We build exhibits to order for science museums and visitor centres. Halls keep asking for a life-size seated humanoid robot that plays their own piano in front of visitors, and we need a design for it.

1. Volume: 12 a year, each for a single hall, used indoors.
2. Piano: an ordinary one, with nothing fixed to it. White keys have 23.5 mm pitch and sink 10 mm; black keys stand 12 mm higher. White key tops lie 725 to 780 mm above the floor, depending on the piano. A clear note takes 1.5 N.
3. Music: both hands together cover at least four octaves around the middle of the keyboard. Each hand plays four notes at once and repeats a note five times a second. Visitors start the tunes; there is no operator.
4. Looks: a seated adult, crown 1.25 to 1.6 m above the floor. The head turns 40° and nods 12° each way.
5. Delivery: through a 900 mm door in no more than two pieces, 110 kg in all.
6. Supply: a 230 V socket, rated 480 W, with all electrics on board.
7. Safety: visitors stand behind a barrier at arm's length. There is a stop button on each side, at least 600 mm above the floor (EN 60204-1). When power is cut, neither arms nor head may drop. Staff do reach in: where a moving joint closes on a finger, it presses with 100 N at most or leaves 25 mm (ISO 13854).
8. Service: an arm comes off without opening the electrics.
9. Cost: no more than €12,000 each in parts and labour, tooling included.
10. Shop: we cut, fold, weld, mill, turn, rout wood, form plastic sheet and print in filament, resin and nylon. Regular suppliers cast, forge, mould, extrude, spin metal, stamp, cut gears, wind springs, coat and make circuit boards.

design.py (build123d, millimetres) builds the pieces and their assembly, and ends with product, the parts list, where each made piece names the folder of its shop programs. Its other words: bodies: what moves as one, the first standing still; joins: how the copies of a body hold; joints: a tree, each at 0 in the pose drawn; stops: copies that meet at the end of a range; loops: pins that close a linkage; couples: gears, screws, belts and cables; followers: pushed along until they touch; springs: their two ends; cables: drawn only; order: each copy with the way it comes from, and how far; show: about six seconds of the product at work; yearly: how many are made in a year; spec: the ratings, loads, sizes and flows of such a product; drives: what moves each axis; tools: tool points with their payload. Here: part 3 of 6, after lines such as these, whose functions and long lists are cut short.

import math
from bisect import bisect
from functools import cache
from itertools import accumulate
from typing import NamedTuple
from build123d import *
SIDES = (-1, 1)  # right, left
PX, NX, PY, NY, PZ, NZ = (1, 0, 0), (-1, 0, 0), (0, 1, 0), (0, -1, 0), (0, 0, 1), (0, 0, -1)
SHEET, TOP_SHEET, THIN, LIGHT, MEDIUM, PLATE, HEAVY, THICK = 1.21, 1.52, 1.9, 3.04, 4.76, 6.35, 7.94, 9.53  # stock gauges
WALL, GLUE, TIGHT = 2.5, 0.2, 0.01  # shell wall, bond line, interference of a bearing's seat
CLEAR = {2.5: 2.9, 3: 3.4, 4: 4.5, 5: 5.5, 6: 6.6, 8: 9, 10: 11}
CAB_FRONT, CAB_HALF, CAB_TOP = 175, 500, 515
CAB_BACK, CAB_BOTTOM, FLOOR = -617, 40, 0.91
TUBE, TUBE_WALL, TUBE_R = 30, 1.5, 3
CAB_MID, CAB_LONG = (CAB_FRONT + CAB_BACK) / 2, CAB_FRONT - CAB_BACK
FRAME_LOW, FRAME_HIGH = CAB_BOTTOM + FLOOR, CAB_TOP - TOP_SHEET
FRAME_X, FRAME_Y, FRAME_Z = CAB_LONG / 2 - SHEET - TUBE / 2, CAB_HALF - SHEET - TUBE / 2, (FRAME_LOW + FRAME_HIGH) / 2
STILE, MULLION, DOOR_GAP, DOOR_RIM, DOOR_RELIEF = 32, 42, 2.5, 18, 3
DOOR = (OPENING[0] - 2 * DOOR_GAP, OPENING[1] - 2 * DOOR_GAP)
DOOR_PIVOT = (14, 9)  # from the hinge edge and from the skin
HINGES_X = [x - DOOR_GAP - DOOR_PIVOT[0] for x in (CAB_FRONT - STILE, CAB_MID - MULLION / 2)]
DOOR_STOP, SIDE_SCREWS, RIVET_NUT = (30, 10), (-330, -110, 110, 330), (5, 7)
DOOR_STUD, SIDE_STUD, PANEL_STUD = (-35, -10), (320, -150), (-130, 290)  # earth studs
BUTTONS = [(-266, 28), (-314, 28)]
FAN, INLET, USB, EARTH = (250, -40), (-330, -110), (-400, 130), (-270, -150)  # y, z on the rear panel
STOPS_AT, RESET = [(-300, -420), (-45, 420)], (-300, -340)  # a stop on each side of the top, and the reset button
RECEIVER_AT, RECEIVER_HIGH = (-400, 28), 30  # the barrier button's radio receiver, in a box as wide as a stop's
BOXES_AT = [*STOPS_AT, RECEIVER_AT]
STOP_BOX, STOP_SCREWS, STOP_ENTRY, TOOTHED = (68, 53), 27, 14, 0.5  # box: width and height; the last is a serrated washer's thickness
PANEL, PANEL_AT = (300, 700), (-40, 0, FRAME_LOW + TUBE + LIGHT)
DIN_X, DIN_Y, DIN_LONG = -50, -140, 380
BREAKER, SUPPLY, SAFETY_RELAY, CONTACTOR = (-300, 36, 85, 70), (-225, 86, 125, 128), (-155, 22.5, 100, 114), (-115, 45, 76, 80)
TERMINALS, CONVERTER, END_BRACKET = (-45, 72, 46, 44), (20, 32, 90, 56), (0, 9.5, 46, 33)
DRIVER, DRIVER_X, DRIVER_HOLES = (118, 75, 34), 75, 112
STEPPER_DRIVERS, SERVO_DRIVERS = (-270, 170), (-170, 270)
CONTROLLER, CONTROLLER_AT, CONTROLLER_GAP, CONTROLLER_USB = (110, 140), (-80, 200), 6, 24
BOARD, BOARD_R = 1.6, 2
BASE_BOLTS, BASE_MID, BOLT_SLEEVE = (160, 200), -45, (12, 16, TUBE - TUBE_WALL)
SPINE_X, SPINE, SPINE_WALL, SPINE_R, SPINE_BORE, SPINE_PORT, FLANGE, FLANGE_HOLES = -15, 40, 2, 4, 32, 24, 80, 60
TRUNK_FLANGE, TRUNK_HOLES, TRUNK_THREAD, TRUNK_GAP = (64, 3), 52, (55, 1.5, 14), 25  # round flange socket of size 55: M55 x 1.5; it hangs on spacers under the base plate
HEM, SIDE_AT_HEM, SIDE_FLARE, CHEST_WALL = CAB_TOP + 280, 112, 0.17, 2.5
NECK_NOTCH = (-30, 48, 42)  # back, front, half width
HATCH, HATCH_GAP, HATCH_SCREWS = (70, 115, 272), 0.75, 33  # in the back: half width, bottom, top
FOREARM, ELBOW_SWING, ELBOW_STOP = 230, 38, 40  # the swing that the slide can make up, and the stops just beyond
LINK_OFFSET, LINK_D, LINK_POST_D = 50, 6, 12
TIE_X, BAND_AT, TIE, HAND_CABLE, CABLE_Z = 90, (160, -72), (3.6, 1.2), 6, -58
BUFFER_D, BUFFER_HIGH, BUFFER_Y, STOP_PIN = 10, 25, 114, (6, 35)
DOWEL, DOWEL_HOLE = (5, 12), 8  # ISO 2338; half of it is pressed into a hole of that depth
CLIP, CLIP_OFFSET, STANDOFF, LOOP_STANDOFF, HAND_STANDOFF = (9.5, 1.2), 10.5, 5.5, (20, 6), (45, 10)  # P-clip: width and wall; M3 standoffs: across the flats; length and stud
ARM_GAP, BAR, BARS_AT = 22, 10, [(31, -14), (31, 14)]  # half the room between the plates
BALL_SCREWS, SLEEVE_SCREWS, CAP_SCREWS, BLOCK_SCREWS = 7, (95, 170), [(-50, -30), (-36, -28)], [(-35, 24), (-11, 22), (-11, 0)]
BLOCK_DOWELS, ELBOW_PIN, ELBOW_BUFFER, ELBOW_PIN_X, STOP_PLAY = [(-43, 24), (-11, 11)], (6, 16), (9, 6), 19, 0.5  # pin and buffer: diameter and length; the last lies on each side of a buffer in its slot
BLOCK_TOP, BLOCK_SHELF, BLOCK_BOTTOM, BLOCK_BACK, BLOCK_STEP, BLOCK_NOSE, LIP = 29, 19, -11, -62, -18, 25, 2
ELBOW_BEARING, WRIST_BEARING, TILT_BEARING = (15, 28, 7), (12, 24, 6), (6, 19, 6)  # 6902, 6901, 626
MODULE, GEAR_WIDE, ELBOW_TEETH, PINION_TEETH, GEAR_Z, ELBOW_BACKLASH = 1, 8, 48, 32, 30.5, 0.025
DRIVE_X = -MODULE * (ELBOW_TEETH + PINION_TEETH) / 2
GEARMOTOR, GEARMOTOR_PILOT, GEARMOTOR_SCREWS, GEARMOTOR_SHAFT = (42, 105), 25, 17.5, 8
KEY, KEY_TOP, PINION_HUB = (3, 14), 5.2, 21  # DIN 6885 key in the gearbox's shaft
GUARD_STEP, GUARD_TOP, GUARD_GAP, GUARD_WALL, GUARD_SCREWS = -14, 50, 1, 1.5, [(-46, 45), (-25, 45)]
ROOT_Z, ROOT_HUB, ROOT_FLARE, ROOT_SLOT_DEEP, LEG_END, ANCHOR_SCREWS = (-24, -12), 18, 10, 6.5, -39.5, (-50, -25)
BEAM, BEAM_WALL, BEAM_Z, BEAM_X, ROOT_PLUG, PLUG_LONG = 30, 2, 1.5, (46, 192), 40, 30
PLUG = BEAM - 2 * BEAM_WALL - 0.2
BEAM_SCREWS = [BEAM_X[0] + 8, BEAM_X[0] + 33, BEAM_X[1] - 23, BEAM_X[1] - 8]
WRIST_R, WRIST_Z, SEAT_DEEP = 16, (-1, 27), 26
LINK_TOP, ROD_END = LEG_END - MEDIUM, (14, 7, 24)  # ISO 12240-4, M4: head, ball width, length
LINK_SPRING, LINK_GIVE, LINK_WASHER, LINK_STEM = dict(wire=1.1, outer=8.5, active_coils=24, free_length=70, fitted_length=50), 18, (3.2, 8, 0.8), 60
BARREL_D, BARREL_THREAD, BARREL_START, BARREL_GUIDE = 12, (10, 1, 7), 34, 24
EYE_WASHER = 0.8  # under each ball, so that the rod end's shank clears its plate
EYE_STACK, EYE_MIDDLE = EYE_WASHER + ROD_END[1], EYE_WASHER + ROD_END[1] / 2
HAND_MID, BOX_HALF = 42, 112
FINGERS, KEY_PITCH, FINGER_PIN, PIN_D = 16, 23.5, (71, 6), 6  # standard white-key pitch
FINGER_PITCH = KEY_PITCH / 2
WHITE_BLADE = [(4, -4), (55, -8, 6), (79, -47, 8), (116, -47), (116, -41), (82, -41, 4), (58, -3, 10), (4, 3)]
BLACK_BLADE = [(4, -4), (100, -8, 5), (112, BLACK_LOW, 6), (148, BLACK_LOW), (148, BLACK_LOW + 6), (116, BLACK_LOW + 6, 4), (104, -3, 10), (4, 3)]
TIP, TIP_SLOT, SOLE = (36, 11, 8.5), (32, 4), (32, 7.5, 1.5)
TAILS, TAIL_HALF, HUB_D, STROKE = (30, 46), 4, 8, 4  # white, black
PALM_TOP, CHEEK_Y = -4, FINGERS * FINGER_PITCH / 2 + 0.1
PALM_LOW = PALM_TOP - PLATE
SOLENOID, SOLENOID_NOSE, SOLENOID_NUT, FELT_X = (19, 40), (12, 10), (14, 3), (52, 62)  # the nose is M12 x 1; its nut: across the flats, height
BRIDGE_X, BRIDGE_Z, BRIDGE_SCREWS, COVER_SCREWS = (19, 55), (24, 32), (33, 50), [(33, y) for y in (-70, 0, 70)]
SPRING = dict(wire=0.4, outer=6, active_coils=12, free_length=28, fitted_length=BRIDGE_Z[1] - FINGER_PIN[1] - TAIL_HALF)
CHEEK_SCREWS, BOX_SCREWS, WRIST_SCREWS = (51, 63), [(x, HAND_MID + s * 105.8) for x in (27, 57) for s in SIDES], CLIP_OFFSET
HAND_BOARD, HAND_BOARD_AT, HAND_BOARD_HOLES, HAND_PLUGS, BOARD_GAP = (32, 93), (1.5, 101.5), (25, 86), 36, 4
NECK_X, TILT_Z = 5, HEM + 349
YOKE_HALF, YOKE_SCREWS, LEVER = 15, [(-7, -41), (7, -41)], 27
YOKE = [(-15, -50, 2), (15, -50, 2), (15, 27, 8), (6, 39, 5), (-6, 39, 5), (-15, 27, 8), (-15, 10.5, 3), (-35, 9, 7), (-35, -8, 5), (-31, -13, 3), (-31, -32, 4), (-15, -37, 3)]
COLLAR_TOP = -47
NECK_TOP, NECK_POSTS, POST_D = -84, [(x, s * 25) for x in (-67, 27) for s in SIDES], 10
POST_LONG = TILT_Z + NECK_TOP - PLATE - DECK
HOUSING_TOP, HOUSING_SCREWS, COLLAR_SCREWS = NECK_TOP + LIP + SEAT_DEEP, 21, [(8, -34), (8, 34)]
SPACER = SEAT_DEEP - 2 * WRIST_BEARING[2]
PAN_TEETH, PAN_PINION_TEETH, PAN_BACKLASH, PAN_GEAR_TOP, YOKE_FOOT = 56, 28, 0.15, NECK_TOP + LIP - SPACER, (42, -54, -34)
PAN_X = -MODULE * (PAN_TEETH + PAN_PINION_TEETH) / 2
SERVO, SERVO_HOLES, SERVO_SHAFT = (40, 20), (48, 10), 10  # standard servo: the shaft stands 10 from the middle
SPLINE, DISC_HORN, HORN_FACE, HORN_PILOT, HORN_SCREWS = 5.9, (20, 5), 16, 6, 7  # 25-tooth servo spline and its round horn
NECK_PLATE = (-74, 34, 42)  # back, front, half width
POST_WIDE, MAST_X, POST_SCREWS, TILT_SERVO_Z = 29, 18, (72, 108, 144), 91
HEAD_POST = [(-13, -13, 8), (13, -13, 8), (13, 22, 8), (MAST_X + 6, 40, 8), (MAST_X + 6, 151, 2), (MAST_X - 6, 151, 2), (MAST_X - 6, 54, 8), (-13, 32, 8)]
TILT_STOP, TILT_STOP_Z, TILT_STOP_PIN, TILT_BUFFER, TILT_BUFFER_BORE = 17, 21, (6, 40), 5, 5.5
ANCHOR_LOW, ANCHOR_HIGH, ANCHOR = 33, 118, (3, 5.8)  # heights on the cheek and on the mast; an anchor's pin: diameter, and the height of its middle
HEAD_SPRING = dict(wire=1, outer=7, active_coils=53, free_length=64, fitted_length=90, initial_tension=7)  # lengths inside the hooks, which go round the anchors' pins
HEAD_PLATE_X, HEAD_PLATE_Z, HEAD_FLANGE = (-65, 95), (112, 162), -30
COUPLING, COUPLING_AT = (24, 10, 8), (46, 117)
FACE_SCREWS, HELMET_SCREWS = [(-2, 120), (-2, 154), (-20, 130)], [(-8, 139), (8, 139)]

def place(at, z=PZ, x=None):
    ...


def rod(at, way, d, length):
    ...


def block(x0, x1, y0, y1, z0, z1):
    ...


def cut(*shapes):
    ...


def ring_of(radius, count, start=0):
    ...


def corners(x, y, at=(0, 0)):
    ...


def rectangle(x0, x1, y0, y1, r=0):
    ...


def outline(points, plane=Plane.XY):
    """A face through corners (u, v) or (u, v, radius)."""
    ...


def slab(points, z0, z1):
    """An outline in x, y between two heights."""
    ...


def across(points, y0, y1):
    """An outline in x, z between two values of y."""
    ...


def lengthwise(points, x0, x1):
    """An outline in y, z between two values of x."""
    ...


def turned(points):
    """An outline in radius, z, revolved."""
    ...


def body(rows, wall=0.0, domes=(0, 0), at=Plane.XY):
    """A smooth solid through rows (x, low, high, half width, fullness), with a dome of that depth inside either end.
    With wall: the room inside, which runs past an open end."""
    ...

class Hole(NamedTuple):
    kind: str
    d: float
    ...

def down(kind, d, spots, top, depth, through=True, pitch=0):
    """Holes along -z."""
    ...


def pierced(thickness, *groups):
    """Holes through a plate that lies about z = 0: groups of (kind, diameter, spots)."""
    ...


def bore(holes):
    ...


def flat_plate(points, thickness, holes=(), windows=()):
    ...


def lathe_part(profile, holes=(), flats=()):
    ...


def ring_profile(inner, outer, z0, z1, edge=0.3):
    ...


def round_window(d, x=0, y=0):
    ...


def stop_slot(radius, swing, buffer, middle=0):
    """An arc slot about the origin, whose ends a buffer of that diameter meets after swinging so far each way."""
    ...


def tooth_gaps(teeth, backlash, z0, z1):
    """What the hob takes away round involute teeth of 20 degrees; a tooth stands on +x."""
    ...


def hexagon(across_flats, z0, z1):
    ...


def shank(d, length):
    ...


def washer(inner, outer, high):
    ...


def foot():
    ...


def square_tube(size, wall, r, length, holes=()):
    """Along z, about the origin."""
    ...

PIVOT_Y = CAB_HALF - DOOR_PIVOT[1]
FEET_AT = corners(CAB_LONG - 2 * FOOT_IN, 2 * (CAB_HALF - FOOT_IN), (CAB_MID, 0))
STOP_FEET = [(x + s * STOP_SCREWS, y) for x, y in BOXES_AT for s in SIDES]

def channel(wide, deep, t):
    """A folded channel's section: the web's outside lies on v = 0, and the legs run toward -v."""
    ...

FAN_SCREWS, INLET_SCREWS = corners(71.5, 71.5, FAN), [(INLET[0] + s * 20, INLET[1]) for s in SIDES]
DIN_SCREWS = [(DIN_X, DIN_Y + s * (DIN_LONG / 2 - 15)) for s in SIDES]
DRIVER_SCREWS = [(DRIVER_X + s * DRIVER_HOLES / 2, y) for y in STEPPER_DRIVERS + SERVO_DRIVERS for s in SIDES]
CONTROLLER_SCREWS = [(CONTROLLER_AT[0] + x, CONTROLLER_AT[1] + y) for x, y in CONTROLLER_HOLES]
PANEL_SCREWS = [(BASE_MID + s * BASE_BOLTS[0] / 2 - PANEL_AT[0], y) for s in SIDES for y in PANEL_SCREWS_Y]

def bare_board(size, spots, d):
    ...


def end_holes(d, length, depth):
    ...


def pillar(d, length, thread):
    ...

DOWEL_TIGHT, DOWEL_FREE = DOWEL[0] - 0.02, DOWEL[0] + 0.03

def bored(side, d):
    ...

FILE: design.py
ELBOW_PLAN = [(BLOCK_BACK, -ARM_GAP, 6), (BLOCK_NOSE, -ARM_GAP, ARM_GAP), (BLOCK_NOSE, ARM_GAP, ARM_GAP), (BLOCK_BACK, ARM_GAP, 6)]
MOTOR_SCREWS = [(DRIVE_X + x, y) for x, y in ring_of(GEARMOTOR_SCREWS, 4, 45)]
ELBOW_TOP_HOLES = [*down("plain", CLEAR[4], MOTOR_SCREWS, BLOCK_TOP, BLOCK_TOP - BLOCK_SHELF), *down("plain", 7.5, MOTOR_SCREWS, BLOCK_TOP, 4.5, False)]
ROOT_RISER, WRIST_RISER = BEAM_X[0] - 8, BEAM_X[1] + 10  # the root's riser stays a finger's 25 (ISO 13854) from the arm plates
ELBOW_PIN_HOLE = Hole("ream", ELBOW_PIN[0] - 0.02, (ELBOW_PIN_X, 0, BLOCK_BOTTOM), PZ, 11, False)
ELBOW_SIDE_HOLES = [*(Hole("tap", 4, (x, s * ARM_GAP, z), (0, -s, 0), 6.8, False) for x, z in BLOCK_SCREWS for s in SIDES),
                    *(Hole("ream", DOWEL_TIGHT, (x, s * ARM_GAP, z), (0, -s, 0), DOWEL_HOLE, False) for x, z in BLOCK_DOWELS for s in SIDES)]


def bearing_seat(size, x, top, bottom):
    """One bore for both bearings, with a lead-in at the top and a lip at the bottom."""
    r = (size[1] - TIGHT) / 2
    return Pos(x, 0, 0) * turned([(0, top), (r + 0.4, top), (r, top - 0.4), (r, bottom + LIP), (r - 2, bottom + LIP), (r - 2, bottom), (0, bottom)])


def make_elbow_block():
    with BuildPart() as housing:
        add(slab(ELBOW_PLAN, BLOCK_BOTTOM, BLOCK_TOP))
        cut(block(BLOCK_BACK, BLOCK_STEP, -ARM_GAP, ARM_GAP, BLOCK_BOTTOM, BLOCK_SHELF))
        cut(bearing_seat(ELBOW_BEARING, 0, BLOCK_TOP, BLOCK_BOTTOM), rod((DRIVE_X, 0, BLOCK_SHELF), PZ, GEARMOTOR_PILOT, 10))
        bore([*ELBOW_TOP_HOLES, *ELBOW_SIDE_HOLES, ELBOW_PIN_HOLE])
    return housing.part


GEARMOTOR_TAPPED = down("tap", 4, ring_of(GEARMOTOR_SCREWS, 4, 45), 0, 8)


def make_elbow_motor():
    """Its face is z = 0; the socket for its cable is on -x."""
    r, long = GEARMOTOR[0] / 2, GEARMOTOR[1]
    with BuildPart() as motor:
        add(turned([(0, -long), (r - 3, -long), (r, 3 - long), (r, -46), (r - 1, -46), (r - 1, -43), (r, -43), (r, 0), (GEARMOTOR_PILOT / 2 - 0.02, 0), (GEARMOTOR_PILOT / 2 - 0.02, 2), (4.03, 2), (4.03, -8), (0, -8)]))
        add(block(-r - 12, 2 - r, -7, 7, -72, -56))
        bore(GEARMOTOR_TAPPED)
    return motor.part


def make_elbow_motor_shaft():
    """The shaft is h7, and its key h9."""
    half = KEY[0] / 2 - 0.01
    with BuildPart() as shaft:
        add([turned(ring_profile(0, GEARMOTOR_SHAFT - 0.01, -8, 26)), block(0, KEY_TOP, -half, half, 25 - KEY[1], 25)])
    return shaft.part


def gear_side(teeth, z0, z1):
    r = MODULE * (teeth + 2) / 2
    return [(r - 0.3, z0), (r, z0 + 0.3), (r, z1 - 0.3), (r - 0.3, z1)]


ELBOW_PINION = [*gear_side(PINION_TEETH, 0, GEAR_WIDE), (PINION_HUB / 2, GEAR_WIDE), (PINION_HUB / 2, 2 * GEAR_WIDE - 0.5), (PINION_HUB / 2 - 0.5, 2 * GEAR_WIDE)]
KEYWAY = KEY_TOP + 0.2
PINION_HOLES = [Hole("tap", 4, (PINION_HUB / 2, 0, GEAR_WIDE + 4), NX, 7.2)]
ELBOW_END, ELBOW_BORE, ELBOW_THREAD = ROOT_Z[0] - 9, 9, 14
ELBOW_SHAFT = [(6.3, ELBOW_END), (7, ELBOW_END + 0.7), (7, ROOT_Z[0] - 1), (6.3, ROOT_Z[0] - 1), (6.3, ROOT_Z[0] + 1), (7, ROOT_Z[0] + 1), (7.5, ROOT_Z[0] + 1.5), (7.5, BLOCK_TOP), (9.4, BLOCK_TOP), (9.4, GEAR_Z),
               *gear_side(ELBOW_TEETH, GEAR_Z, GEAR_Z + GEAR_WIDE)]
ELBOW_FLAT = (7, ROOT_Z[0] + 2.5, ROOT_Z[1] - 2.5)  # from the axis, from, to
ELBOW_SPACER = BLOCK_TOP - BLOCK_BOTTOM - LIP - 2 * ELBOW_BEARING[2]


def shaft_flat(x, z0, z1):
    return block(x, x + 5, -10, 10, z0, z1)


def make_elbow_pinion():
    return lathe_part(bored(ELBOW_PINION, GEARMOTOR_SHAFT), PINION_HOLES, [block(0, KEYWAY, -KEY[0] / 2, KEY[0] / 2, 0, 2 * GEAR_WIDE), *tooth_gaps(PINION_TEETH, ELBOW_BACKLASH, 0, GEAR_WIDE)])


GUARD_HALF = ARM_GAP - 0.25


def make_gear_guard():
    """It stands on the elbow block between the arm plates, and shuts in pinion and wheel all round; the hand's cable passes its roof."""
    roof, back = GEAR_Z + GEAR_WIDE + GUARD_GAP, DRIVE_X - GUARD_HALF
    pinion, wheel = (MODULE * (teeth + 2) + 2 * GUARD_GAP for teeth in (PINION_TEETH, ELBOW_TEETH))
    with BuildPart() as guard:
        add(slab([(back, -GUARD_HALF, 20), (GUARD_STEP, -GUARD_HALF, 2), (GUARD_STEP, GUARD_HALF, 2), (back, GUARD_HALF, 20)], BLOCK_TOP, GUARD_TOP))
        add(turned([(0, BLOCK_TOP), (wheel / 2 + GUARD_WALL, BLOCK_TOP), (wheel / 2 + GUARD_WALL, roof + 2, 1.5), (0, roof + 2)]))
        cut(*(rod((x, 0, BLOCK_TOP), PZ, d, roof - BLOCK_TOP) for x, d in ((DRIVE_X, pinion), (0, wheel))))
        cut(rod((DRIVE_X, 0, roof), PZ, PINION_HUB + 2 * GUARD_GAP, GEAR_WIDE + 0.5), rod((0, 0, roof), PZ, ELBOW_BORE + 4, 5))
        cut(*(rod((x, s * GUARD_HALF, z), (0, -s, 0), 2.4, 8) for x, z in GUARD_SCREWS for s in SIDES))
    return guard.part


def make_elbow_shaft():
    return lathe_part(bored(ELBOW_SHAFT, ELBOW_BORE), flats=[shaft_flat(*ELBOW_FLAT), *tooth_gaps(ELBOW_TEETH, ELBOW_BACKLASH, GEAR_Z, GEAR_Z + GEAR_WIDE)])


# bore, outside, length
SPACERS = {"elbow inner": (15.1, 19, ELBOW_SPACER), "elbow outer": (24, 27.9, ELBOW_SPACER), "root": (15.1, 19, BLOCK_BOTTOM + LIP - ROOT_Z[1]),
           "wrist inner": (12.1, 15.5, SPACER), "wrist outer": (20, 23.9, SPACER)}
TILT_WAIST = 15.5  # the head post's bore between its bearing seats
TILT_SPACER_LONG, TILT_SPACER_BORE = POST_WIDE - 2 * TILT_BEARING[2], 6.1
TILT_SPACER_END = [(3.9, 0), (4.1, 0.2), (4.1, 1), (TILT_WAIST / 2 - 0.5, 1), (TILT_WAIST / 2 - 0.2, 1.3)]
TILT_SPACER = [*TILT_SPACER_END, *((r, TILT_SPACER_LONG - z) for r, z in TILT_SPACER_END[::-1])]


def spacer(name):
    inner, outer, long = SPACERS[name]
    return lathe_part(ring_profile(inner, outer, 0, long, 0.2))


def make_elbow_inner_spacer():
    return spacer("elbow inner")


def make_elbow_outer_spacer():
    return spacer("elbow outer")


def make_root_spacer():
    return spacer("root")


def make_inner_spacer():
    return spacer("wrist inner")


def make_outer_spacer():
    return spacer("wrist outer")


def make_tilt_spacer():
    """The head post's bore holds it in line for the pin; its ends touch only the inner rings."""
    return lathe_part(bored(TILT_SPACER, TILT_SPACER_BORE))


ANCHOR_Y = ARM_GAP + PLATE / 2
ANCHOR_HOLES = pierced(MEDIUM, ("plain", 3.2, [(x, -ANCHOR_Y) for x in ANCHOR_SCREWS]), ("tap", 4, [(0, -LINK_OFFSET)]))


def make_link_anchor():
    edge = -ARM_GAP - PLATE
    return flat_plate([(-56, -21.6, 1), (-56, edge, 1), (-15, edge, 3), (-7, -LINK_OFFSET - 7, 5), (7, -LINK_OFFSET - 7, 6), (7, -36, 6), (-10, -16, 4), (-22, -16, 3), (-27, -21.6, 3)], MEDIUM, ANCHOR_HOLES)


def make_rod_end():
    """Its eye is the origin, and its shank points along +x."""
    head, _, long = ROD_END
    with BuildPart() as housing:
        add([rod((0, 0, -2.5), PZ, head, 5), rod((6, 0, 0), PX, 7.5, long - 6)])
        cut(Solid.make_sphere(5.03), rod((long, 0, 0), NX, 4, 12))
    return housing.part


def make_rod_end_ball():
    with BuildPart() as ball:
        Sphere(5)
        add(washer(4, 12, ROD_END[1]).moved(Pos(0, 0, -ROD_END[1] / 2)), mode=Mode.INTERSECT)
    return ball.part


ROD_SHORT, ROD_THREAD = 15, 12.5  # a rod stops this far from the eye; its threads are this long


def link_side(span):
    end = [(1.5, 0), (2, 0.5), (2, ROD_THREAD), (1.5, ROD_THREAD), (1.5, ROD_THREAD + 1.6), (LINK_D / 2 - 0.4, ROD_THREAD + 1.6), (LINK_D / 2, ROD_THREAD + 2)]
    return [*end, *((r, span - 2 * ROD_SHORT - z) for r, z in end[::-1])]


# The cartridge's pieces lie in place along z, from the tip of the thread at the elbow.
SPRING_ROOM = [BARREL_START + BARREL_THREAD[2] + z for z in (0, LINK_SPRING["fitted_length"] + 2 * LINK_WASHER[2])]
BARREL_END, NOSE_R = SPRING_ROOM[1] + BARREL_GUIDE, BARREL_THREAD[0] / 2
LINK_PLUG = [*link_side(FOREARM)[:5], (BARREL_D / 2 - 1, ROD_THREAD + 1.6), (BARREL_D / 2, ROD_THREAD + 2.6), (BARREL_D / 2, BARREL_START), (NOSE_R - 0.7, BARREL_START),
             (NOSE_R - 0.7, BARREL_START + 1.6), (NOSE_R, BARREL_START + 1.6), (NOSE_R, SPRING_ROOM[0] - 0.6), (NOSE_R - 0.6, SPRING_ROOM[0])]
LINK_PLUG_HOLE = Hole("plain", LINK_D, (0, 0, SPRING_ROOM[0]), NZ, LINK_GIVE + 4, False)
LINK_BARREL = ring_profile(0, BARREL_D, BARREL_START, BARREL_END)[1:-1]
BARREL_MOUTH = Hole("tap", BARREL_THREAD[0], (0, 0, BARREL_START), PZ, BARREL_THREAD[2] + 1.5, False, BARREL_THREAD[1])
LINK_ROD = [(LINK_D / 2 - 0.3, SPRING_ROOM[1]), (LINK_D / 2, SPRING_ROOM[1] + 0.3), *link_side(FOREARM)[7:]]
LINK_ROD_HOLE = Hole("tap", 3, (0, 0, SPRING_ROOM[1]), PZ, 10, False)


def make_link_plug():
    """It shuts the barrel; the head of the stem runs into it when the link is pushed."""
    return lathe_part(bored(LINK_PLUG, 0), [LINK_PLUG_HOLE])


def make_link_barrel():
    """Pushed or pulled, the rod lifts one of the spring's two washers off its shoulder."""
    return lathe_part(bored(LINK_BARREL, LINK_D + 0.1), [BARREL_MOUTH], [rod(BARREL_MOUTH.at, PZ, BARREL_MOUTH.core, SPRING_ROOM[1] - BARREL_START)])


def make_parallel_link():
    return lathe_part(bored(LINK_ROD, 0), [LINK_ROD_HOLE])


def coil_spring(spring):
    return washer(spring["outer"] - 2 * spring["wire"], spring["outer"], spring["fitted_length"])


def make_link_spring():
    return coil_spring(LINK_SPRING)


def make_tilt_link():
    return lathe_part(bored(link_side(TILT_SERVO_Z), 0))


# ---------------------------------------------------------------- forearm and wrist

PLUG_Z = (BEAM_Z - PLUG / 2, BEAM_Z + PLUG / 2)
# The back of the root's hub is round about the elbow, so that no gap closes beside it.
FLARE_START = ROOT_HUB * math.tan(math.radians(45 - ROOT_FLARE / 2))
ROOT_HALF = [(-ROOT_HUB, FLARE_START, ROOT_HUB), (22, FLARE_START + (22 + ROOT_HUB) * math.tan(math.radians(ROOT_FLARE)), 10), (ROOT_RISER - 4, PLUG / 2, 10), (BEAM_X[0] + ROOT_PLUG, PLUG / 2, 2)]
ROOT_PLAN = [*((x, -y, r) for x, y, r in ROOT_HALF), *ROOT_HALF[::-1]]
ROOT_HOLES = [*down("tap", 4, [(x, 0) for x in BEAM_SCREWS[:2]], PLUG_Z[1], 10, False), Hole("ream", ELBOW_BEARING[0], (0, 0, ROOT_Z[1]), NZ, ROOT_Z[1] - ROOT_Z[0])]
ROOT_SIDE_HOLES = [Hole("tap", 4, (0, -ROOT_HUB - 1, sum(ROOT_Z) / 2), PY, 12)]
WRIST_HALF = [(BEAM_X[1] - PLUG_LONG - FOREARM, PLUG / 2, 2), (-17, PLUG / 2, 12), (-7, WRIST_R, 10), (WRIST_R, WRIST_R, WRIST_R)]
WRIST_PLAN = [*WRIST_HALF, *((x, -y, r) for x, y, r in WRIST_HALF[::-1])]
WRIST_HOLES = down("tap", 4, [(x - FOREARM, 0) for x in BEAM_SCREWS[2:]], PLUG_Z[1], 10, False)
BEAM_MID = sum(BEAM_X) / 2
BEAM_HOLES = [Hole("plain", CLEAR[4], (BEAM / 2, 0, x - BEAM_MID), NX, BEAM_WALL) for x in BEAM_SCREWS]


def elbow_stop_slot():
    return stop_slot(ELBOW_PIN_X, ELBOW_STOP, ELBOW_BUFFER[0])


def make_forearm_root():
    """The elbow's stop pin runs in a blind slot, which the elbow block covers: no finger gets between them."""
    with BuildPart() as root:
        add(slab(ROOT_PLAN, ROOT_Z[0], PLUG_Z[1]))
        cut(block(-30, ROOT_RISER, -30, 30, ROOT_Z[1], 20), block(BEAM_X[0], 100, -20, 20, ROOT_Z[0], PLUG_Z[0]))
        extrude(Pos(0, 0, ROOT_Z[1]) * elbow_stop_slot(), ROOT_SLOT_DEEP, dir=NZ, mode=Mode.SUBTRACT)
        bore(ROOT_HOLES + ROOT_SIDE_HOLES)
    return root.part


def make_forearm_beam():
    return square_tube(BEAM, BEAM_WALL, 0, BEAM_X[1] - BEAM_X[0], BEAM_HOLES)

def make_cable_tie():
    """In a figure of eight round the beam and the hand's cable; its head is left off"""
    (wide, t), half, eye = TIE, BEAM / 2, HAND_CABLE + 0.1
    with BuildPart() as tie:
        add(lengthwise(rectangle(-half - t, half + t, BEAM_Z - half - t, BEAM_Z + half + t, t), -wide / 2, wide / 2))
        add([block(-wide / 2, wide / 2, -t, t, CABLE_Z, 0), rod((-wide / 2, 0, CABLE_Z), PX, eye + 2 * t, wide)])
        cut(block(-wide, wide, -half, half, BEAM_Z - half, BEAM_Z + half), rod((-wide, 0, CABLE_Z), PX, eye, 2 * wide))
    return tie.part


def make_cable_band():
    """It only bundles the cores, and hangs free with them; its head is left off"""
    return washer(HAND_CABLE + 0.1, HAND_CABLE + 0.1 + 2 * TIE[1], TIE[0])


def make_wrist_block():
    with BuildPart() as housing:
        add(slab(WRIST_PLAN, PLUG_Z[0], WRIST_Z[1]))
        cut(block(-80, BEAM_X[1] - FOREARM, -20, 20, PLUG_Z[1], 40), block(WRIST_RISER - FOREARM, 20, -20, 20, -20, WRIST_Z[0]))
        cut(bearing_seat(WRIST_BEARING, 0, *WRIST_Z[::-1]))
        bore(WRIST_HOLES)
    return housing.part


WRIST_RING, WRIST_PILOT, WRIST_BORE, WRIST_FLANGE = ring_of(WRIST_SCREWS, 3, -90), 15.5, 6, PALM_LOW - 4
WRIST_SHAFT = [(13.5, WRIST_FLANGE), (14, WRIST_FLANGE + 0.5), (14, PALM_LOW), (WRIST_PILOT / 2 - 0.015, PALM_LOW), (WRIST_PILOT / 2 - 0.015, WRIST_Z[0] + LIP - 0.3), (7.4, WRIST_Z[0] + LIP), (6, WRIST_Z[0] + LIP),
               (6, WRIST_Z[1] + 7.8), (5.3, WRIST_Z[1] + 8.5)]
WRIST_SHAFT_HOLES = [Hole("plain", 3.2, (x, y, WRIST_FLANGE), PZ, 4) for x, y in WRIST_RING]


def make_wrist_shaft():
    return lathe_part(bored(WRIST_SHAFT, WRIST_BORE), WRIST_SHAFT_HOLES)


def make_link_post():
    return pillar(LINK_POST_D, PALM_LOW - LINK_TOP, 4)


# ---------------------------------------------------------------- hand

FINGER_Y = [HAND_MID + (k - (FINGERS - 1) / 2) * FINGER_PITCH for k in range(FINGERS)]  # white first, from outboard
SOLENOIDS_AT = [(FINGER_PIN[0] - TAILS[k % 2], y) for k, y in enumerate(FINGER_Y)]
CHEEKS_Y = [HAND_MID + s * (CHEEK_Y + PLATE / 2) for s in SIDES]
CHEEK_FEET = [(x, y) for y in CHEEKS_Y for x in CHEEK_SCREWS]
BOARD_SCREWS = corners(*HAND_BOARD_HOLES, HAND_BOARD_AT)
PALM_HOLES = pierced(PLATE, ("plain", SOLENOID_NOSE[0] + 0.1, SOLENOIDS_AT), ("ream", WRIST_PILOT, [(0, 0)]), ("tap", 3, WRIST_RING), ("tap", 2.5, BOARD_SCREWS),
                     ("plain", 3.2, CHEEK_FEET + BOX_SCREWS), ("plain", CLEAR[4], [(0, -LINK_OFFSET)]))


def make_hand_plate():
    """The bays beside the wrist let the forearm swing; the board's sockets look down through the window."""
    outer, inner = (HAND_MID + s * (BOX_HALF - WALL - 0.3) for s in SIDES)
    wrist = [(-15, 54, 2), (6, 35.5, 3), (6, 16.5, 1.5), (-16.5, 16.5, 16)]
    x, y = HAND_BOARD_AT
    return flat_plate([(-15, outer, 1), (77, outer, 1), (77, inner, 1), (-15, inner, 1), *wrist, *((u, -v, r) for u, v, r in wrist[::-1])], PLATE, PALM_HOLES, [rectangle(x - 9.8, x + 9.8, y - HAND_PLUGS - 4, y + HAND_PLUGS + 4, 2)])


BRIDGE_MID = sum(BRIDGE_Z) / 2
CHEEK_HOLES = [*pierced(PLATE, ("ream", PIN_D, [FINGER_PIN]), ("plain", CLEAR[3], [(x, BRIDGE_MID) for x in BRIDGE_SCREWS])), *(Hole("tap", 3, (x, PALM_TOP, 0), PY, 7, False) for x in CHEEK_SCREWS)]


def make_hand_cheek():
    """Its back stands clear of the solenoids' nuts."""
    heel, clear = CHEEK_SCREWS[0] - 4, PALM_TOP + SOLENOID_NUT[1] + 1
    return flat_plate([(BRIDGE_X[0], clear, 1), (heel, clear, 0.5), (heel, PALM_TOP, 0.5), (78, PALM_TOP, 1), (78, 13, 6), (BRIDGE_X[1], BRIDGE_Z[1] + 1, 4), (BRIDGE_X[0], BRIDGE_Z[1] + 1, 3)], PLATE, CHEEK_HOLES)


SPRING_HOLES = down("plain", SPRING["outer"] + 0.5, [(x, y - HAND_MID) for x, y in SOLENOIDS_AT], BRIDGE_Z[1], BRIDGE_Z[1] - BRIDGE_Z[0])
BRIDGE_HOLES = [*SPRING_HOLES, *down("tap", 3, COVER_SCREWS, BRIDGE_Z[1], BRIDGE_Z[1] - BRIDGE_Z[0]), *(Hole("tap", 3, (x, s * CHEEK_Y, BRIDGE_MID), (0, -s, 0), 7.5, False) for x in BRIDGE_SCREWS for s in SIDES)]


def make_spring_bridge():
    """As in the right hand; the left has it turned over. The springs drop through it onto their pegs, and it guides them while the cover goes on."""
    with BuildPart() as bridge:
        add(block(*BRIDGE_X, -CHEEK_Y, CHEEK_Y, *BRIDGE_Z))
        bore(BRIDGE_HOLES)
    return bridge.part


def make_spring_cover():
    return flat_plate(rectangle(BRIDGE_X[0], BRIDGE_X[0] + 28, 1 - CHEEK_Y, CHEEK_Y - 1, 2), THIN, windows=[round_window(CLEAR[3], *p) for p in COVER_SCREWS])


FINGER_HOLES = pierced(THIN, ("ream", HUB_D, [(0, 0)]))


def finger(blade, tail):
    """The peg on the tail seats the return spring."""
    h = TAIL_HALF
    with BuildPart() as lever:
        with BuildSketch():
            add(outline([*blade, (0, h), (1.8 - tail, h), (1.8 - tail, h + 4, 1), (-1.8 - tail, h + 4, 1), (-1.8 - tail, h), (-4.5 - tail, h, 1), (-4.5 - tail, -h, 1)]))
            Circle(7)
        extrude(amount=THIN / 2, both=True)
        bore(FINGER_HOLES)
    return lever.part


def make_white_key_finger():
    return finger(WHITE_BLADE, TAILS[0])


def make_black_key_finger():
    return finger(BLACK_BLADE, TAILS[1])


HUB_HALF, HUB_SEAT = FINGER_PITCH / 2 - 0.01, HUB_D / 2 + 0.015
FINGER_HUB = [(4.8, -HUB_HALF), (5, 0.2 - HUB_HALF), (5, -THIN / 2), (HUB_SEAT, -THIN / 2), (HUB_SEAT, HUB_HALF - 0.3), (HUB_SEAT - 0.3, HUB_HALF)]
HUB_BORE = PIN_D + 0.03


HUB_MOUTH = [(HUB_BORE / 2 + 0.4, -HUB_HALF), (HUB_BORE / 2, 0.4 - HUB_HALF)]


def make_finger_hub():
    """It is threaded onto the pin by its broad end, which has the lead-in."""
    return lathe_part([*HUB_MOUTH[::-1], *FINGER_HUB, (HUB_BORE / 2, HUB_HALF)])


def tip_outside():
    """Its origin is the lower front corner of the blade, and z is up."""
    (long, wide, high), (slot, deep) = TIP, TIP_SLOT
    with BuildPart() as tip:
        with BuildSketch(Plane.XY.offset(deep)):
            with Locations((long / 2 - slot, 0)):
                RectangleRounded(long, wide, 3)
        extrude(amount=-high, taper=4)
        fillet(tip.edges().group_by(Axis.Z)[0], 1)
    return tip.part


def make_finger_tip():
    slot, deep = TIP_SLOT
    with BuildPart() as tip:
        add(tip_outside())
        cut(block(-slot - 1, 0.05, -THIN / 2 - 0.05, THIN / 2 + 0.05, 0, deep))
    return tip.part


def make_finger_sole():
    """Felt lets the tip slide along the key as it sinks"""
    long, wide, thick = SOLE
    return flat_plate(rectangle(-long / 2, long / 2, -wide / 2, wide / 2, 2), thick)


PIN_LONG = 2 * (CHEEK_Y + PLATE) - 0.2


def ground_pin(length):
    return lathe_part(ring_profile(0, PIN_D - 0.01, 0, length, 0.4), end_holes(4, length, 9))


def make_finger_pin():
    return ground_pin(PIN_LONG)


def make_felt_strip():
    return flat_plate(rectangle(*FELT_X, 2 - CHEEK_Y, CHEEK_Y - 2, 1), FINGER_PIN[1] - TAIL_HALF - PALM_TOP)


def make_solenoid():
    """Its shoulder is z = 0."""
    (d, long), (nose, high) = SOLENOID, SOLENOID_NOSE
    return lathe_part([(4.05, -long), (d / 2, -long), (d / 2, 0), (nose / 2, 0), (nose / 2, high), (1.55, high), (1.55, -14), (4.05, -14)])


def make_plunger():
    top, high = FINGER_PIN[1] - TAIL_HALF - PALM_LOW, SOLENOID_NOSE[1]
    return lathe_part([(0, -SOLENOID[1] - 5), (4, -SOLENOID[1] - 5), (4, -14 - STROKE), (1.5, -14 - STROKE), (1.5, high), (2.8, high), (2.8, top, 1.5), (0, top)])


def make_finger_spring():
    return coil_spring(SPRING)


def make_hand_board():
    return bare_board(HAND_BOARD, corners(*HAND_BOARD_HOLES), 2.7)


# ---------------------------------------------------------------- neck

def servo_screws(x, y):
    """For a servo whose shaft is at x, y and whose case lies toward +y."""
    return corners(*SERVO_HOLES[::-1], (x, y + SERVO_SHAFT))


def servo_window(x, y):
    return rectangle(x - SERVO[1] / 2 - 0.4, x + SERVO[1] / 2 + 0.4, y + SERVO_SHAFT - SERVO[0] / 2 - 0.4, y + SERVO_SHAFT + SERVO[0] / 2 + 0.4, 0.5)


HOUSING_RING, HOUSING_PILOT = ring_of(HOUSING_SCREWS, 3, 60), 25
NECK_PLATE_HOLES = [*pierced(PLATE, ("tap", 4, HOUSING_RING), ("tap", 3, servo_screws(PAN_X, 0) + COLLAR_SCREWS), ("plain", CLEAR[4], NECK_POSTS), ("ream", HOUSING_PILOT, [(0, 0)])),
                    *(Hole("tap", 3, (NECK_PLATE[0], s * HATCH_SCREWS, 0), PX, 7.5, False) for s in SIDES)]
NECK_HOUSING = [(HOUSING_PILOT / 2 - 0.4, NECK_TOP - 4), (HOUSING_PILOT / 2 - 0.015, NECK_TOP - 3.6), (HOUSING_PILOT / 2 - 0.015, NECK_TOP), (25.5, NECK_TOP), (26, NECK_TOP + 0.5), (26, NECK_TOP + 4.5), (25.5, NECK_TOP + 5),
                (WRIST_R, NECK_TOP + 5), (WRIST_R, HOUSING_TOP - 0.5), (WRIST_R - 0.5, HOUSING_TOP)]
NECK_HOUSING_HOLES = down("plain", CLEAR[4], HOUSING_RING, NECK_TOP + 5, 5)
PAN_RIM = (NECK_TOP - HORN_FACE - GEAR_WIDE, NECK_TOP - HORN_FACE)
PAN_HUB = PAN_RIM[0] - GEAR_WIDE
NECK_END, NECK_BORE = PAN_HUB - 8, 6.5
NECK_SHAFT = [(5.3, NECK_END), (6, NECK_END + 0.7), (6, HOUSING_TOP), (7.7, HOUSING_TOP), (7.7, YOKE_FOOT[1]), (YOKE_FOOT[0] / 2, YOKE_FOOT[1]), (YOKE_FOOT[0] / 2, YOKE_FOOT[2] - 0.5), (YOKE_FOOT[0] / 2 - 0.5, YOKE_FOOT[2])]
NECK_FLAT = (5.5, PAN_HUB + 1.5, PAN_HUB + 8.5)
NECK_SHAFT_HOLES = [Hole("tap", 4, (x, s * YOKE_HALF, z), (0, -s, 0), 7, False) for x, z in YOKE_SCREWS for s in SIDES]
PAN_GEAR = [(12.5, PAN_HUB), (13, PAN_HUB + 0.5), (13, PAN_RIM[0]), *gear_side(PAN_TEETH, *PAN_RIM), (9, PAN_RIM[1]), (9, PAN_GEAR_TOP - 0.5), (8.5, PAN_GEAR_TOP)]
PAN_GEAR_HOLES = [Hole("tap", 4, (13, 0, PAN_HUB + 4), NX, 7.4)]
PAN_PINION, HORN_RING = gear_side(PAN_PINION_TEETH, 0, GEAR_WIDE), ring_of(HORN_SCREWS, 4)
PAN_PINION_HOLES = down("plain", CLEAR[3], HORN_RING, GEAR_WIDE, GEAR_WIDE)
HORN_TAPPED = down("tap", 3, HORN_RING, HORN_FACE, DISC_HORN[1])
YOKE_HOLES = pierced(MEDIUM, ("ream", TILT_BEARING[0], [(0, 0)]), ("plain", CLEAR[4], YOKE_SCREWS), ("tap", 4, [(-LEVER, 0), (0, ANCHOR_LOW)]))
HEAD_POST_HOLES = [Hole("plain", TILT_WAIST, (0, POST_WIDE / 2, 0), NY, POST_WIDE), Hole("ream", TILT_STOP_PIN[0] - 0.02, (0, POST_WIDE / 2, TILT_STOP_Z), NY, POST_WIDE),
                   *(Hole("tap", 4, (MAST_X, POST_WIDE / 2, z), NY, 9, False) for z in POST_SCREWS), Hole("tap", 4, (MAST_X, -POST_WIDE / 2, ANCHOR_HIGH), PY, 7, False)]
TILT_PIN_HALF = YOKE_HALF + MEDIUM
TILT_PIN_LONG = 2 * TILT_PIN_HALF - 0.2


def make_neck_post():
    return pillar(POST_D, POST_LONG, 4)


def make_neck_plate():
    return flat_plate(rectangle(*NECK_PLATE[:2], -NECK_PLATE[2], NECK_PLATE[2], 6), PLATE, NECK_PLATE_HOLES, [servo_window(PAN_X, 0)])


def make_neck_housing():
    return lathe_part(bored(NECK_HOUSING, WRIST_BEARING[1] - 4), NECK_HOUSING_HOLES, [bearing_seat(WRIST_BEARING, 0, HOUSING_TOP, NECK_TOP)])


def make_neck_shaft():
    """The yoke's cheeks stand on the ledges under its flats."""
    return lathe_part(bored(NECK_SHAFT, NECK_BORE), NECK_SHAFT_HOLES, [shaft_flat(*NECK_FLAT), *(block(-30, 30, s * YOKE_HALF, s * 30, YOKE[0][1], YOKE_FOOT[2]) for s in SIDES)])


def make_pan_gear():
    return lathe_part(bored(PAN_GEAR, WRIST_BEARING[0]), PAN_GEAR_HOLES, tooth_gaps(PAN_TEETH, PAN_BACKLASH, *PAN_RIM))


def make_pan_pinion():
    return lathe_part(bored(PAN_PINION, HORN_PILOT), PAN_PINION_HOLES, tooth_gaps(PAN_PINION_TEETH, PAN_BACKLASH, 0, GEAR_WIDE))


def make_neck_servo():
    """The top of its lugs is z = 0."""
    x, y = SERVO[1] / 2, SERVO[0] / 2
    with BuildPart() as servo:
        add([slab(rectangle(-x, x, SERVO_SHAFT - y, SERVO_SHAFT + y, 1.5), -29, 10), slab(rectangle(-x + 0.5, x - 0.5, SERVO_SHAFT - y - 7.5, SERVO_SHAFT + y + 7.5, 1.5), -2.5, 0)])
        cut(rod((0, 0, 4), PZ, SPLINE + 0.06, 6), *(rod((u, v, 0), NZ, 3.6, 2.5) for u, v in servo_screws(0, 0)))
    return servo.part


def make_servo_shaft():
    """The servo's output shaft with its round aluminium horn."""
    r, low, pilot = DISC_HORN[0] / 2, HORN_FACE - DISC_HORN[1], HORN_PILOT / 2 - 0.02
    return lathe_part([(0, 4), (SPLINE / 2, 4), (SPLINE / 2, low), (r, low), (r, HORN_FACE), (pilot, HORN_FACE), (pilot, HORN_FACE + 2), (0, HORN_FACE + 2)], HORN_TAPPED)


HORN_TOP = POST_WIDE / 2 - 2.5 + YOKE_HALF - EYE_STACK - EYE_WASHER


def make_servo_horn():
    """The servo's output shaft with its clamped aluminium horn, which points along +x."""
    with BuildPart() as horn:
        add([rod((0, 0, 4), PZ, SPLINE, 12), slab([(-7, -7, 6), (LEVER + 5, -5, 4), (LEVER + 5, 5, 4), (-7, 7, 6)], HORN_TOP - 6, HORN_TOP)])
        cut(rod((LEVER, 0, HORN_TOP), NZ, 4, 6))
    return horn.part


def make_collar():
    top, front, half = COLLAR_TOP, NECK_NOTCH[1] - NECK_X - 1, NECK_NOTCH[2] - 1
    with BuildPart() as collar:
        add(slab(rectangle(-31, front, -half, half, 6), NECK_TOP, top))
        cut(slab(rectangle(-40, front - WALL, WALL - half, half - WALL, 4), NECK_TOP, top - WALL), rod((0, 0, NECK_TOP), PZ, YOKE_FOOT[0] + 11, 40))
        for x, y in COLLAR_SCREWS:
            add(slab(rectangle(x - 5.5, x + 5.5, y - 5.5, y + 5.5, 2), NECK_TOP, top - 1))
            cut(rod((x, y, NECK_TOP), PZ, CLEAR[3], 6), rod((x, y, NECK_TOP + 6), PZ, 6.5, 40))
    return collar.part


def make_yoke_cheek():
    """The ends of its slot are the head's stops."""
    with BuildPart() as cheek:
        add(flat_plate(YOKE, MEDIUM, YOKE_HOLES))
        extrude(stop_slot(TILT_STOP_Z, TILT_STOP, BUFFER_D, 90), MEDIUM, both=True, mode=Mode.SUBTRACT)
    return cheek.part


def make_spring_anchor():
    """It stands on z = 0, and its thread points down."""
    r, top = ANCHOR[0] / 2, 2 * ANCHOR[1] - 2
    with BuildPart() as anchor:
        add([turned([*shank(4, 4.5), (r, 0), (r, top), (2.5, top), (2.5, top + 1.4), (0, top + 1.4)]), hexagon(7, 0, 2)])
    return anchor.part


def make_head_spring():
    return coil_spring(HEAD_SPRING)


def make_head_post():
    """Each bearing is pressed against a shoulder. Its mast runs up in front of the servo, and carries the head plate over its whole height."""
    r, wide = (TILT_BEARING[1] - TIGHT) / 2, TILT_BEARING[2]
    with BuildPart() as post:
        add(across(HEAD_POST, -POST_WIDE / 2, POST_WIDE / 2))
        cut(*(place((0, s * POST_WIDE / 2, 0), (0, s, 0)) * turned([(0, 0), (r + 0.4, 0), (r, -0.4), (r, -wide), (0, -wide)]) for s in SIDES))
        bore(HEAD_POST_HOLES)
    return post.part


def make_head_coupling():
    """The tilt servo's keyed plug goes into it; its lug lies on z = 0."""
    long, wide, high = COUPLING
    with BuildPart() as coupling:
        add([slab(rectangle(-long / 2, long / 2, -wide / 2, wide / 2, 1), 0, high), slab(rectangle(-4, 4, 0, wide + 4, 3), 0, 3)])
        cut(rod((0, wide, 0), PZ, CLEAR[3], 3))
    return coupling.part


def make_tilt_pin():
    return ground_pin(TILT_PIN_LONG)


# The head plate lies flat: x is the head's x, y is up, and the flanges rise along z from the web's outside.
WEB_Y = POST_WIDE / 2 + LIGHT
HEAD_WEB = [(HEAD_PLATE_X[0] + 12, HEAD_PLATE_Z[0]), (-16, 64, 6), (MAST_X + 10, 64, 6), (HEAD_PLATE_X[1] - 12, HEAD_PLATE_Z[0]), (HEAD_PLATE_X[1] - 12, HEAD_PLATE_Z[1]), (HEAD_PLATE_X[0] + 12, HEAD_PLATE_Z[1])]
HEAD_WINDOWS = [servo_window(0, TILT_SERVO_Z), *(round_window(CLEAR[4], MAST_X, z) for z in POST_SCREWS)]
COUPLING_SCREW = (COUPLING_AT[0], COUPLING_AT[1] - COUPLING[1])
HEAD_PLATE_HOLES = [*down("tap", 3, [*servo_screws(0, TILT_SERVO_Z), COUPLING_SCREW], LIGHT, LIGHT), *(Hole("plain", 3.2, (HEAD_PLATE_X[1], z, WEB_Y - y), NX, LIGHT) for y, z in FACE_SCREWS),
                    *(Hole("tap", 3, (HEAD_PLATE_X[0], z, WEB_Y - y), PX, LIGHT) for y, z in HELMET_SCREWS)]


def make_head_plate():
    back, front = HEAD_PLATE_X
    with BuildPart() as plate:
        add(slab(HEAD_WEB, 0, LIGHT))
        add(across([((back + front) / 2 + u, -v, *r) for u, v, *r in channel(front - back, WEB_Y - HEAD_FLANGE, LIGHT)], *HEAD_PLATE_Z))
        cut(*(slab(w, 0, LIGHT) for w in HEAD_WINDOWS))
        bore(HEAD_PLATE_HOLES)
    return plate.part


# ---------------------------------------------------------------- where the copies stand, in the order of assembly

# Machine screws, set screws, thin nuts and the solenoids' nuts go in with medium thread lock, and the bearings with retaining compound.

PLACES, BODIES, SCREWS = {}, {"cabinet": []}, {}
JOINS, JOINTS, STOPS, LOOPS, COUPLES, FOLLOWERS, SPRINGS, DRIVES, GROUPS = ([] for _ in range(9))
HANDS = {-1: "right", 1: "left"}
FLIP, UP_Y = Rot(180, 0, 0), Rot(90, 0, 0)


def both(*names):
    return [f"{name} {side}" for name in names for side in HANDS.values()]


def xyz(v):
    return [round(c, 4) + 0 for c in (v.position if isinstance(v, Location) else Vector(v))]


def axis_of(location):
    return Plane(location).z_dir


class Bench:
    """The steps that build the product, or a group of it that is built aside."""

    def __init__(self, group=None):
        self.group, self.steps = group, []

    def step(self, names, way, travel, **words):
        move = {"path": [xyz(leg) for leg in way]} if isinstance(way, list) else {"from": xyz(way), "travel": travel}
        self.steps.append({"put": names, **move, **words})

    def put(self, piece, body, places, way=None, travel=60):
        """Without a way, each copy comes down its own z."""
        names, batches = book(piece, body, places), {}
        for name, p in zip(names, places):
            batches.setdefault(tuple(xyz(axis_of(p))) if way is None else 0, []).append(name)
        for own, batch in batches.items():
            self.step(batch, own or way, travel)
        return names

    def one(self, piece, body, location, way=None, travel=60):
        return self.put(piece, body, [location], way, travel)[0]

    def unit(self, fixed, moving, way=None, travel=60):
        """The two parts of a bought unit, each as (piece, body, place)."""
        names = [book(piece, body, [p])[0] for piece, body, p in (fixed, moving)]
        self.step(names, axis_of(fixed[2]) if way is None else way, travel)
        return names

    def screws(self, kind, d, length, body, places, travel=0):
        size = f"{d}x{length}" if kind == "Tapping" else f"M{d}x{length}"
        SCREWS[f"{kind} screw {size}"] = {"bought": {"Cap": "ISO4762", "Button": "ISO7380", "Set": "ISO4026", "Tapping": "TAPPING"}[kind] + " " + size}
        return self.put(f"{kind} screw {size}", body, places, travel=travel or length + 4)

    def rivet_nuts(self, walls, places):
        """They are drawn as plain sleeves, without head and set collar"""
        for wall, name in zip(walls, self.put("Rivet nut", FIXED, places, travel=12)):
            join("crimp", name, wall)

    def earth_stud(self, sheet, body, location, thickness, stud="Earth stud"):
        """location: on the sheet's far face, with z along the stud. The sheet is masked bare round it, and a serrated washer bites the metal.
        Its flush head is clinched into the sheet and is left off"""
        join("press", self.one(stud, body, location, -axis_of(location), 20), sheet)
        self.one("Serrated washer M4", body, location * Pos(0, 0, thickness), travel=20)
        self.one("Earth nut", body, location * Pos(0, 0, thickness + TOOTHED), travel=20)

    def dowels(self, piece, body, places):
        """places: on the faces, with z out of them."""
        join("press", piece, *self.put("Dowel", body, [p * Pos(0, 0, -DOWEL[1] / 2) for p in places], travel=15))

    def clip(self, kind, body, foot, size):
        """A P-clip on a standoff; its screw draws it tight round the cable."""
        self.one(f"{kind} standoff", body, foot, travel=20)
        self.one(f"{kind} clip", body, foot * Pos(0, 0, size[0]), travel=20)
        self.screws("Button", 3, 8, body, [foot * Pos(0, 0, size[0] + 2 * CLIP[1])])

    def bearing(self, number, housing, shaft, location, travel=40):
        """housing: its body and its copy; shaft: a body."""
        outer, inner = self.unit((f"Bearing {number} outer ring", housing[0], location), (f"Bearing {number} inner ring", shaft, location), travel=travel)
        join("press", outer, housing[1])
        return inner

    def take(self, other, way, travel=60):
        GROUPS.append({"group": other.group, "steps": other.steps})
        self.step([f"@{other.group}"], way, travel)


def book(piece, body, places):
    first = len(PLACES.setdefault(piece, []))
    PLACES[piece] += places
    names = [f"{piece}-{first + k + 1}" for k in range(len(places))]
    BODIES.setdefault(body, []).extend(names)
    return names


def join(kind, one, *others):
    JOINS.extend([one, other, kind] for other in others)


def joint(name, kind, on, moves, at, axis, span=None, **words):
    JOINTS.append({"name": name, "type": kind, "on": on, "moves": moves, "at": xyz(at), "axis": xyz(axis), **({"range": span} if span else {}), **words})


def spots(frame, points, z, way=PZ):
    return [frame * place((x, y, z), way) for x, y in points]


WORLD, FIXED, SHOP = Location(), "cabinet", Bench()
REAR, FAR_SIDE = place((CAB_BACK, 0, FRAME_Z), NX, NY), place((CAB_MID, CAB_HALF, FRAME_Z), PY, NX)
ON_PANEL = Pos(PANEL_AT)
ON_CABINET, CHEST, NECK = Pos(0, 0, CAB_TOP), Pos(0, 0, HEM), Pos(NECK_X, 0, TILT_Z)
TRUNK = Pos(SPINE_X, 0, CAB_TOP - TRUNK_GAP)
TRUNK_MOUTH = TRUNK * Pos(0, 0, -TRUNK_FLANGE[1] - 6)


def weld_cabinet():
    floor = SHOP.one("Cabinet floor", FIXED, Pos(0, 0, CAB_BOTTOM + FLOOR / 2))
    posts, bearers_x = [], [BASE_MID + s * BASE_BOLTS[0] / 2 for s in SIDES]
    for up, z, bearer in ((1, FRAME_LOW + TUBE / 2, "Low bearer"), (-1, FRAME_HIGH - TUBE / 2, "Top bearer")):
        rails = SHOP.put("Side rail", FIXED, [place((CAB_MID, s * FRAME_Y, z), (s * up, 0, 0), (0, 0, up)) for s in SIDES], PZ)
        across_them = SHOP.put("Cross rail", FIXED, [place((CAB_MID + s * FRAME_X, 0, z), PY, (-s, 0, 0)) for s in SIDES], PZ)
        across_them += SHOP.put(bearer, FIXED, [place((x, 0, z), PY, PZ) for x in bearers_x], PZ)
        SHOP.rivet_nuts(2 * rails[:1], [place((x, -PIVOT_Y, z + up * TUBE / 2), (0, 0, up)) for x in HINGES_X])
        SHOP.rivet_nuts(4 * rails[1:], [place((CAB_MID + x, FRAME_Y + TUBE / 2, z), PY) for x in SIDE_SCREWS])
        posts = posts or [SHOP.put("Frame post", FIXED, [place((CAB_MID + k * FRAME_X, s * FRAME_Y, FRAME_Z), PZ, (0, -s, 0)) for k in (-1, 0, 1)]) for s in SIDES]
        for rail, row in zip(rails, posts):
            join("weld", rail, *across_them, *row)
        if up > 0:
            SHOP.rivet_nuts([across_them[k] for k in (2, 2, 3, 3)], spots(ON_PANEL, PANEL_SCREWS, -LIGHT))
        stops = [Pos(x + DOOR_PIVOT[0] - DOOR[0] + DOOR_STOP[1], DOOR_RIM - CAB_HALF, z + up * (TUBE + PLATE) / 2) for x in HINGES_X]
        join("weld", rails[0], *SHOP.put("Door stop", FIXED, stops, (0, 0, up)))
        join("weld", floor if up > 0 else SHOP.one("Cabinet top", FIXED, Pos(0, 0, CAB_TOP - TOP_SHEET / 2)), *rails, *across_them)
    join("weld", SHOP.one("Front panel", FIXED, place((CAB_FRONT, 0, FRAME_Z), PX, PY)), *(row[2] for row in posts))
    rear, stud = Bench("rear panel"), REAR * place((*EARTH, 0), NZ)
    sheet = rear.one("Rear panel", FIXED, REAR)
    rear.earth_stud(sheet, FIXED, stud, SHEET, "Main earth stud")
    rear.one("Washer M4", FIXED, stud * Pos(0, 0, SHEET + TOOTHED + 3.2), travel=20)
    rear.one("Earth nut", FIXED, stud * Pos(0, 0, SHEET + TOOTHED + 4), travel=20)  # the first nut holds the mains earth alone, the second the bonding leads
    SHOP.take(rear, NX)
    join("weld", sheet, *(row[0] for row in posts))
    join("weld", SHOP.one("Door frame", FIXED, place((CAB_MID, SHEET / 2 - CAB_HALF, FRAME_Z), NY, PX)), posts[0][1])
    join("weld", floor, *SHOP.put("Foot pad", FIXED, spots(WORLD, FEET_AT, CAB_BOTTOM - PLATE / 2), NZ))
    for k, (x, y) in enumerate(FEET_AT):
        foot = Bench(f"levelling foot {k + 1}")
        foot.one("Levelling foot", FIXED, Pos(x, y, 0))
        foot.one("Nut M10", FIXED, place((x, y, CAB_BOTTOM - PLATE), NZ), PZ)
        SHOP.take(foot, NZ)


def fit_electrics():
    panel = Bench("electrical panel")
    panel.earth_stud(panel.one("Electrical panel", FIXED, ON_PANEL * Pos(0, 0, -LIGHT / 2)), FIXED, ON_PANEL * Pos(*PANEL_STUD, -LIGHT), LIGHT)
    rail = panel.one("DIN rail", FIXED, ON_PANEL * Pos(DIN_X, DIN_Y, 0))
    panel.screws("Button", 4, 10, FIXED, spots(ON_PANEL, DIN_SCREWS, 1))
    panel.put("Locknut M4", FIXED, spots(ON_PANEL, DIN_SCREWS, -LIGHT, NZ))
    for s in SIDES[::-1]:
        join("clamp", rail, panel.one("End bracket", FIXED, ON_PANEL * Pos(DIN_X, SUPPLY[0] + s * (SUPPLY[1] + END_BRACKET[1]) / 2, 0), NY, 200))
    for piece, size in (("Breaker", BREAKER), ("Power supply", SUPPLY), ("Safety relay", SAFETY_RELAY), ("Contactor", CONTACTOR), ("Terminal block", TERMINALS), ("Converter", CONVERTER)):
        join("snap", panel.one(piece, FIXED, ON_PANEL * Pos(DIN_X, size[0], 0)), rail)
    for piece, row in (("Stepper driver", STEPPER_DRIVERS), ("Servo driver", SERVO_DRIVERS)):
        panel.put(piece, FIXED, [ON_PANEL * Pos(DRIVER_X, y, 0) for y in row])
    panel.screws("Cap", 3, 8, FIXED, spots(ON_PANEL, DRIVER_SCREWS, 3))
    panel.put("Board spacer M3", FIXED, spots(ON_PANEL, CONTROLLER_SCREWS, 0))
    panel.one("Controller board", FIXED, ON_PANEL * Pos(*CONTROLLER_AT, CONTROLLER_GAP))
    panel.screws("Cap", 3, 12, FIXED, spots(ON_PANEL, CONTROLLER_SCREWS, CONTROLLER_GAP + BOARD))
    SHOP.take(panel, [(0, 0, 15), (0, -900, 0)])
    SHOP.screws("Cap", 3, 10, FIXED, spots(ON_PANEL, PANEL_SCREWS, 0), 200)
    SHOP.one("Fan", FIXED, REAR * Pos(*FAN, -SHEET), PX)
    SHOP.screws("Button", 4, 35, FIXED, spots(REAR, FAN_SCREWS, 0))
    SHOP.put("Locknut M4", FIXED, spots(REAR, FAN_SCREWS, -SHEET - 25, NZ))
    SHOP.one("Mains inlet", FIXED, REAR * Pos(*INLET, 0))
    SHOP.screws("Cap", 3, 10, FIXED, spots(REAR, INLET_SCREWS, 3))
    SHOP.put("Locknut M3", FIXED, spots(REAR, INLET_SCREWS, -SHEET, NZ))
    SHOP.one("USB socket", FIXED, REAR * Pos(*USB, 0))
    SHOP.put("USB socket nut", FIXED, spots(REAR, [USB], -SHEET, NZ))
    SHOP.put("Push button", FIXED, spots(ON_CABINET, [*BUTTONS, RESET], 0))
    SHOP.put("Thin nut M12x1", FIXED, spots(ON_CABINET, [*BUTTONS, RESET], -TOP_SHEET, NZ))
    join("press", "Cabinet top-1", *SHOP.put("Cable bush", FIXED, spots(ON_CABINET, BOXES_AT, -TOP_SHEET, NZ)))
    for at in spots(ON_CABINET, STOPS_AT, 0):
        SHOP.unit(("Stop box", FIXED, at), ("Stop button", FIXED, at * Pos(0, 0, STOP_BOX[1])))
    SHOP.one("Radio receiver", FIXED, ON_CABINET * Pos(*RECEIVER_AT, 0))
    SHOP.screws("Button", 4, 10, FIXED, spots(ON_CABINET, STOP_FEET, -TOP_SHEET, NZ), 60)


def door_skin(x):
    return place((x, -CAB_HALF, FRAME_Z), NY, PX)
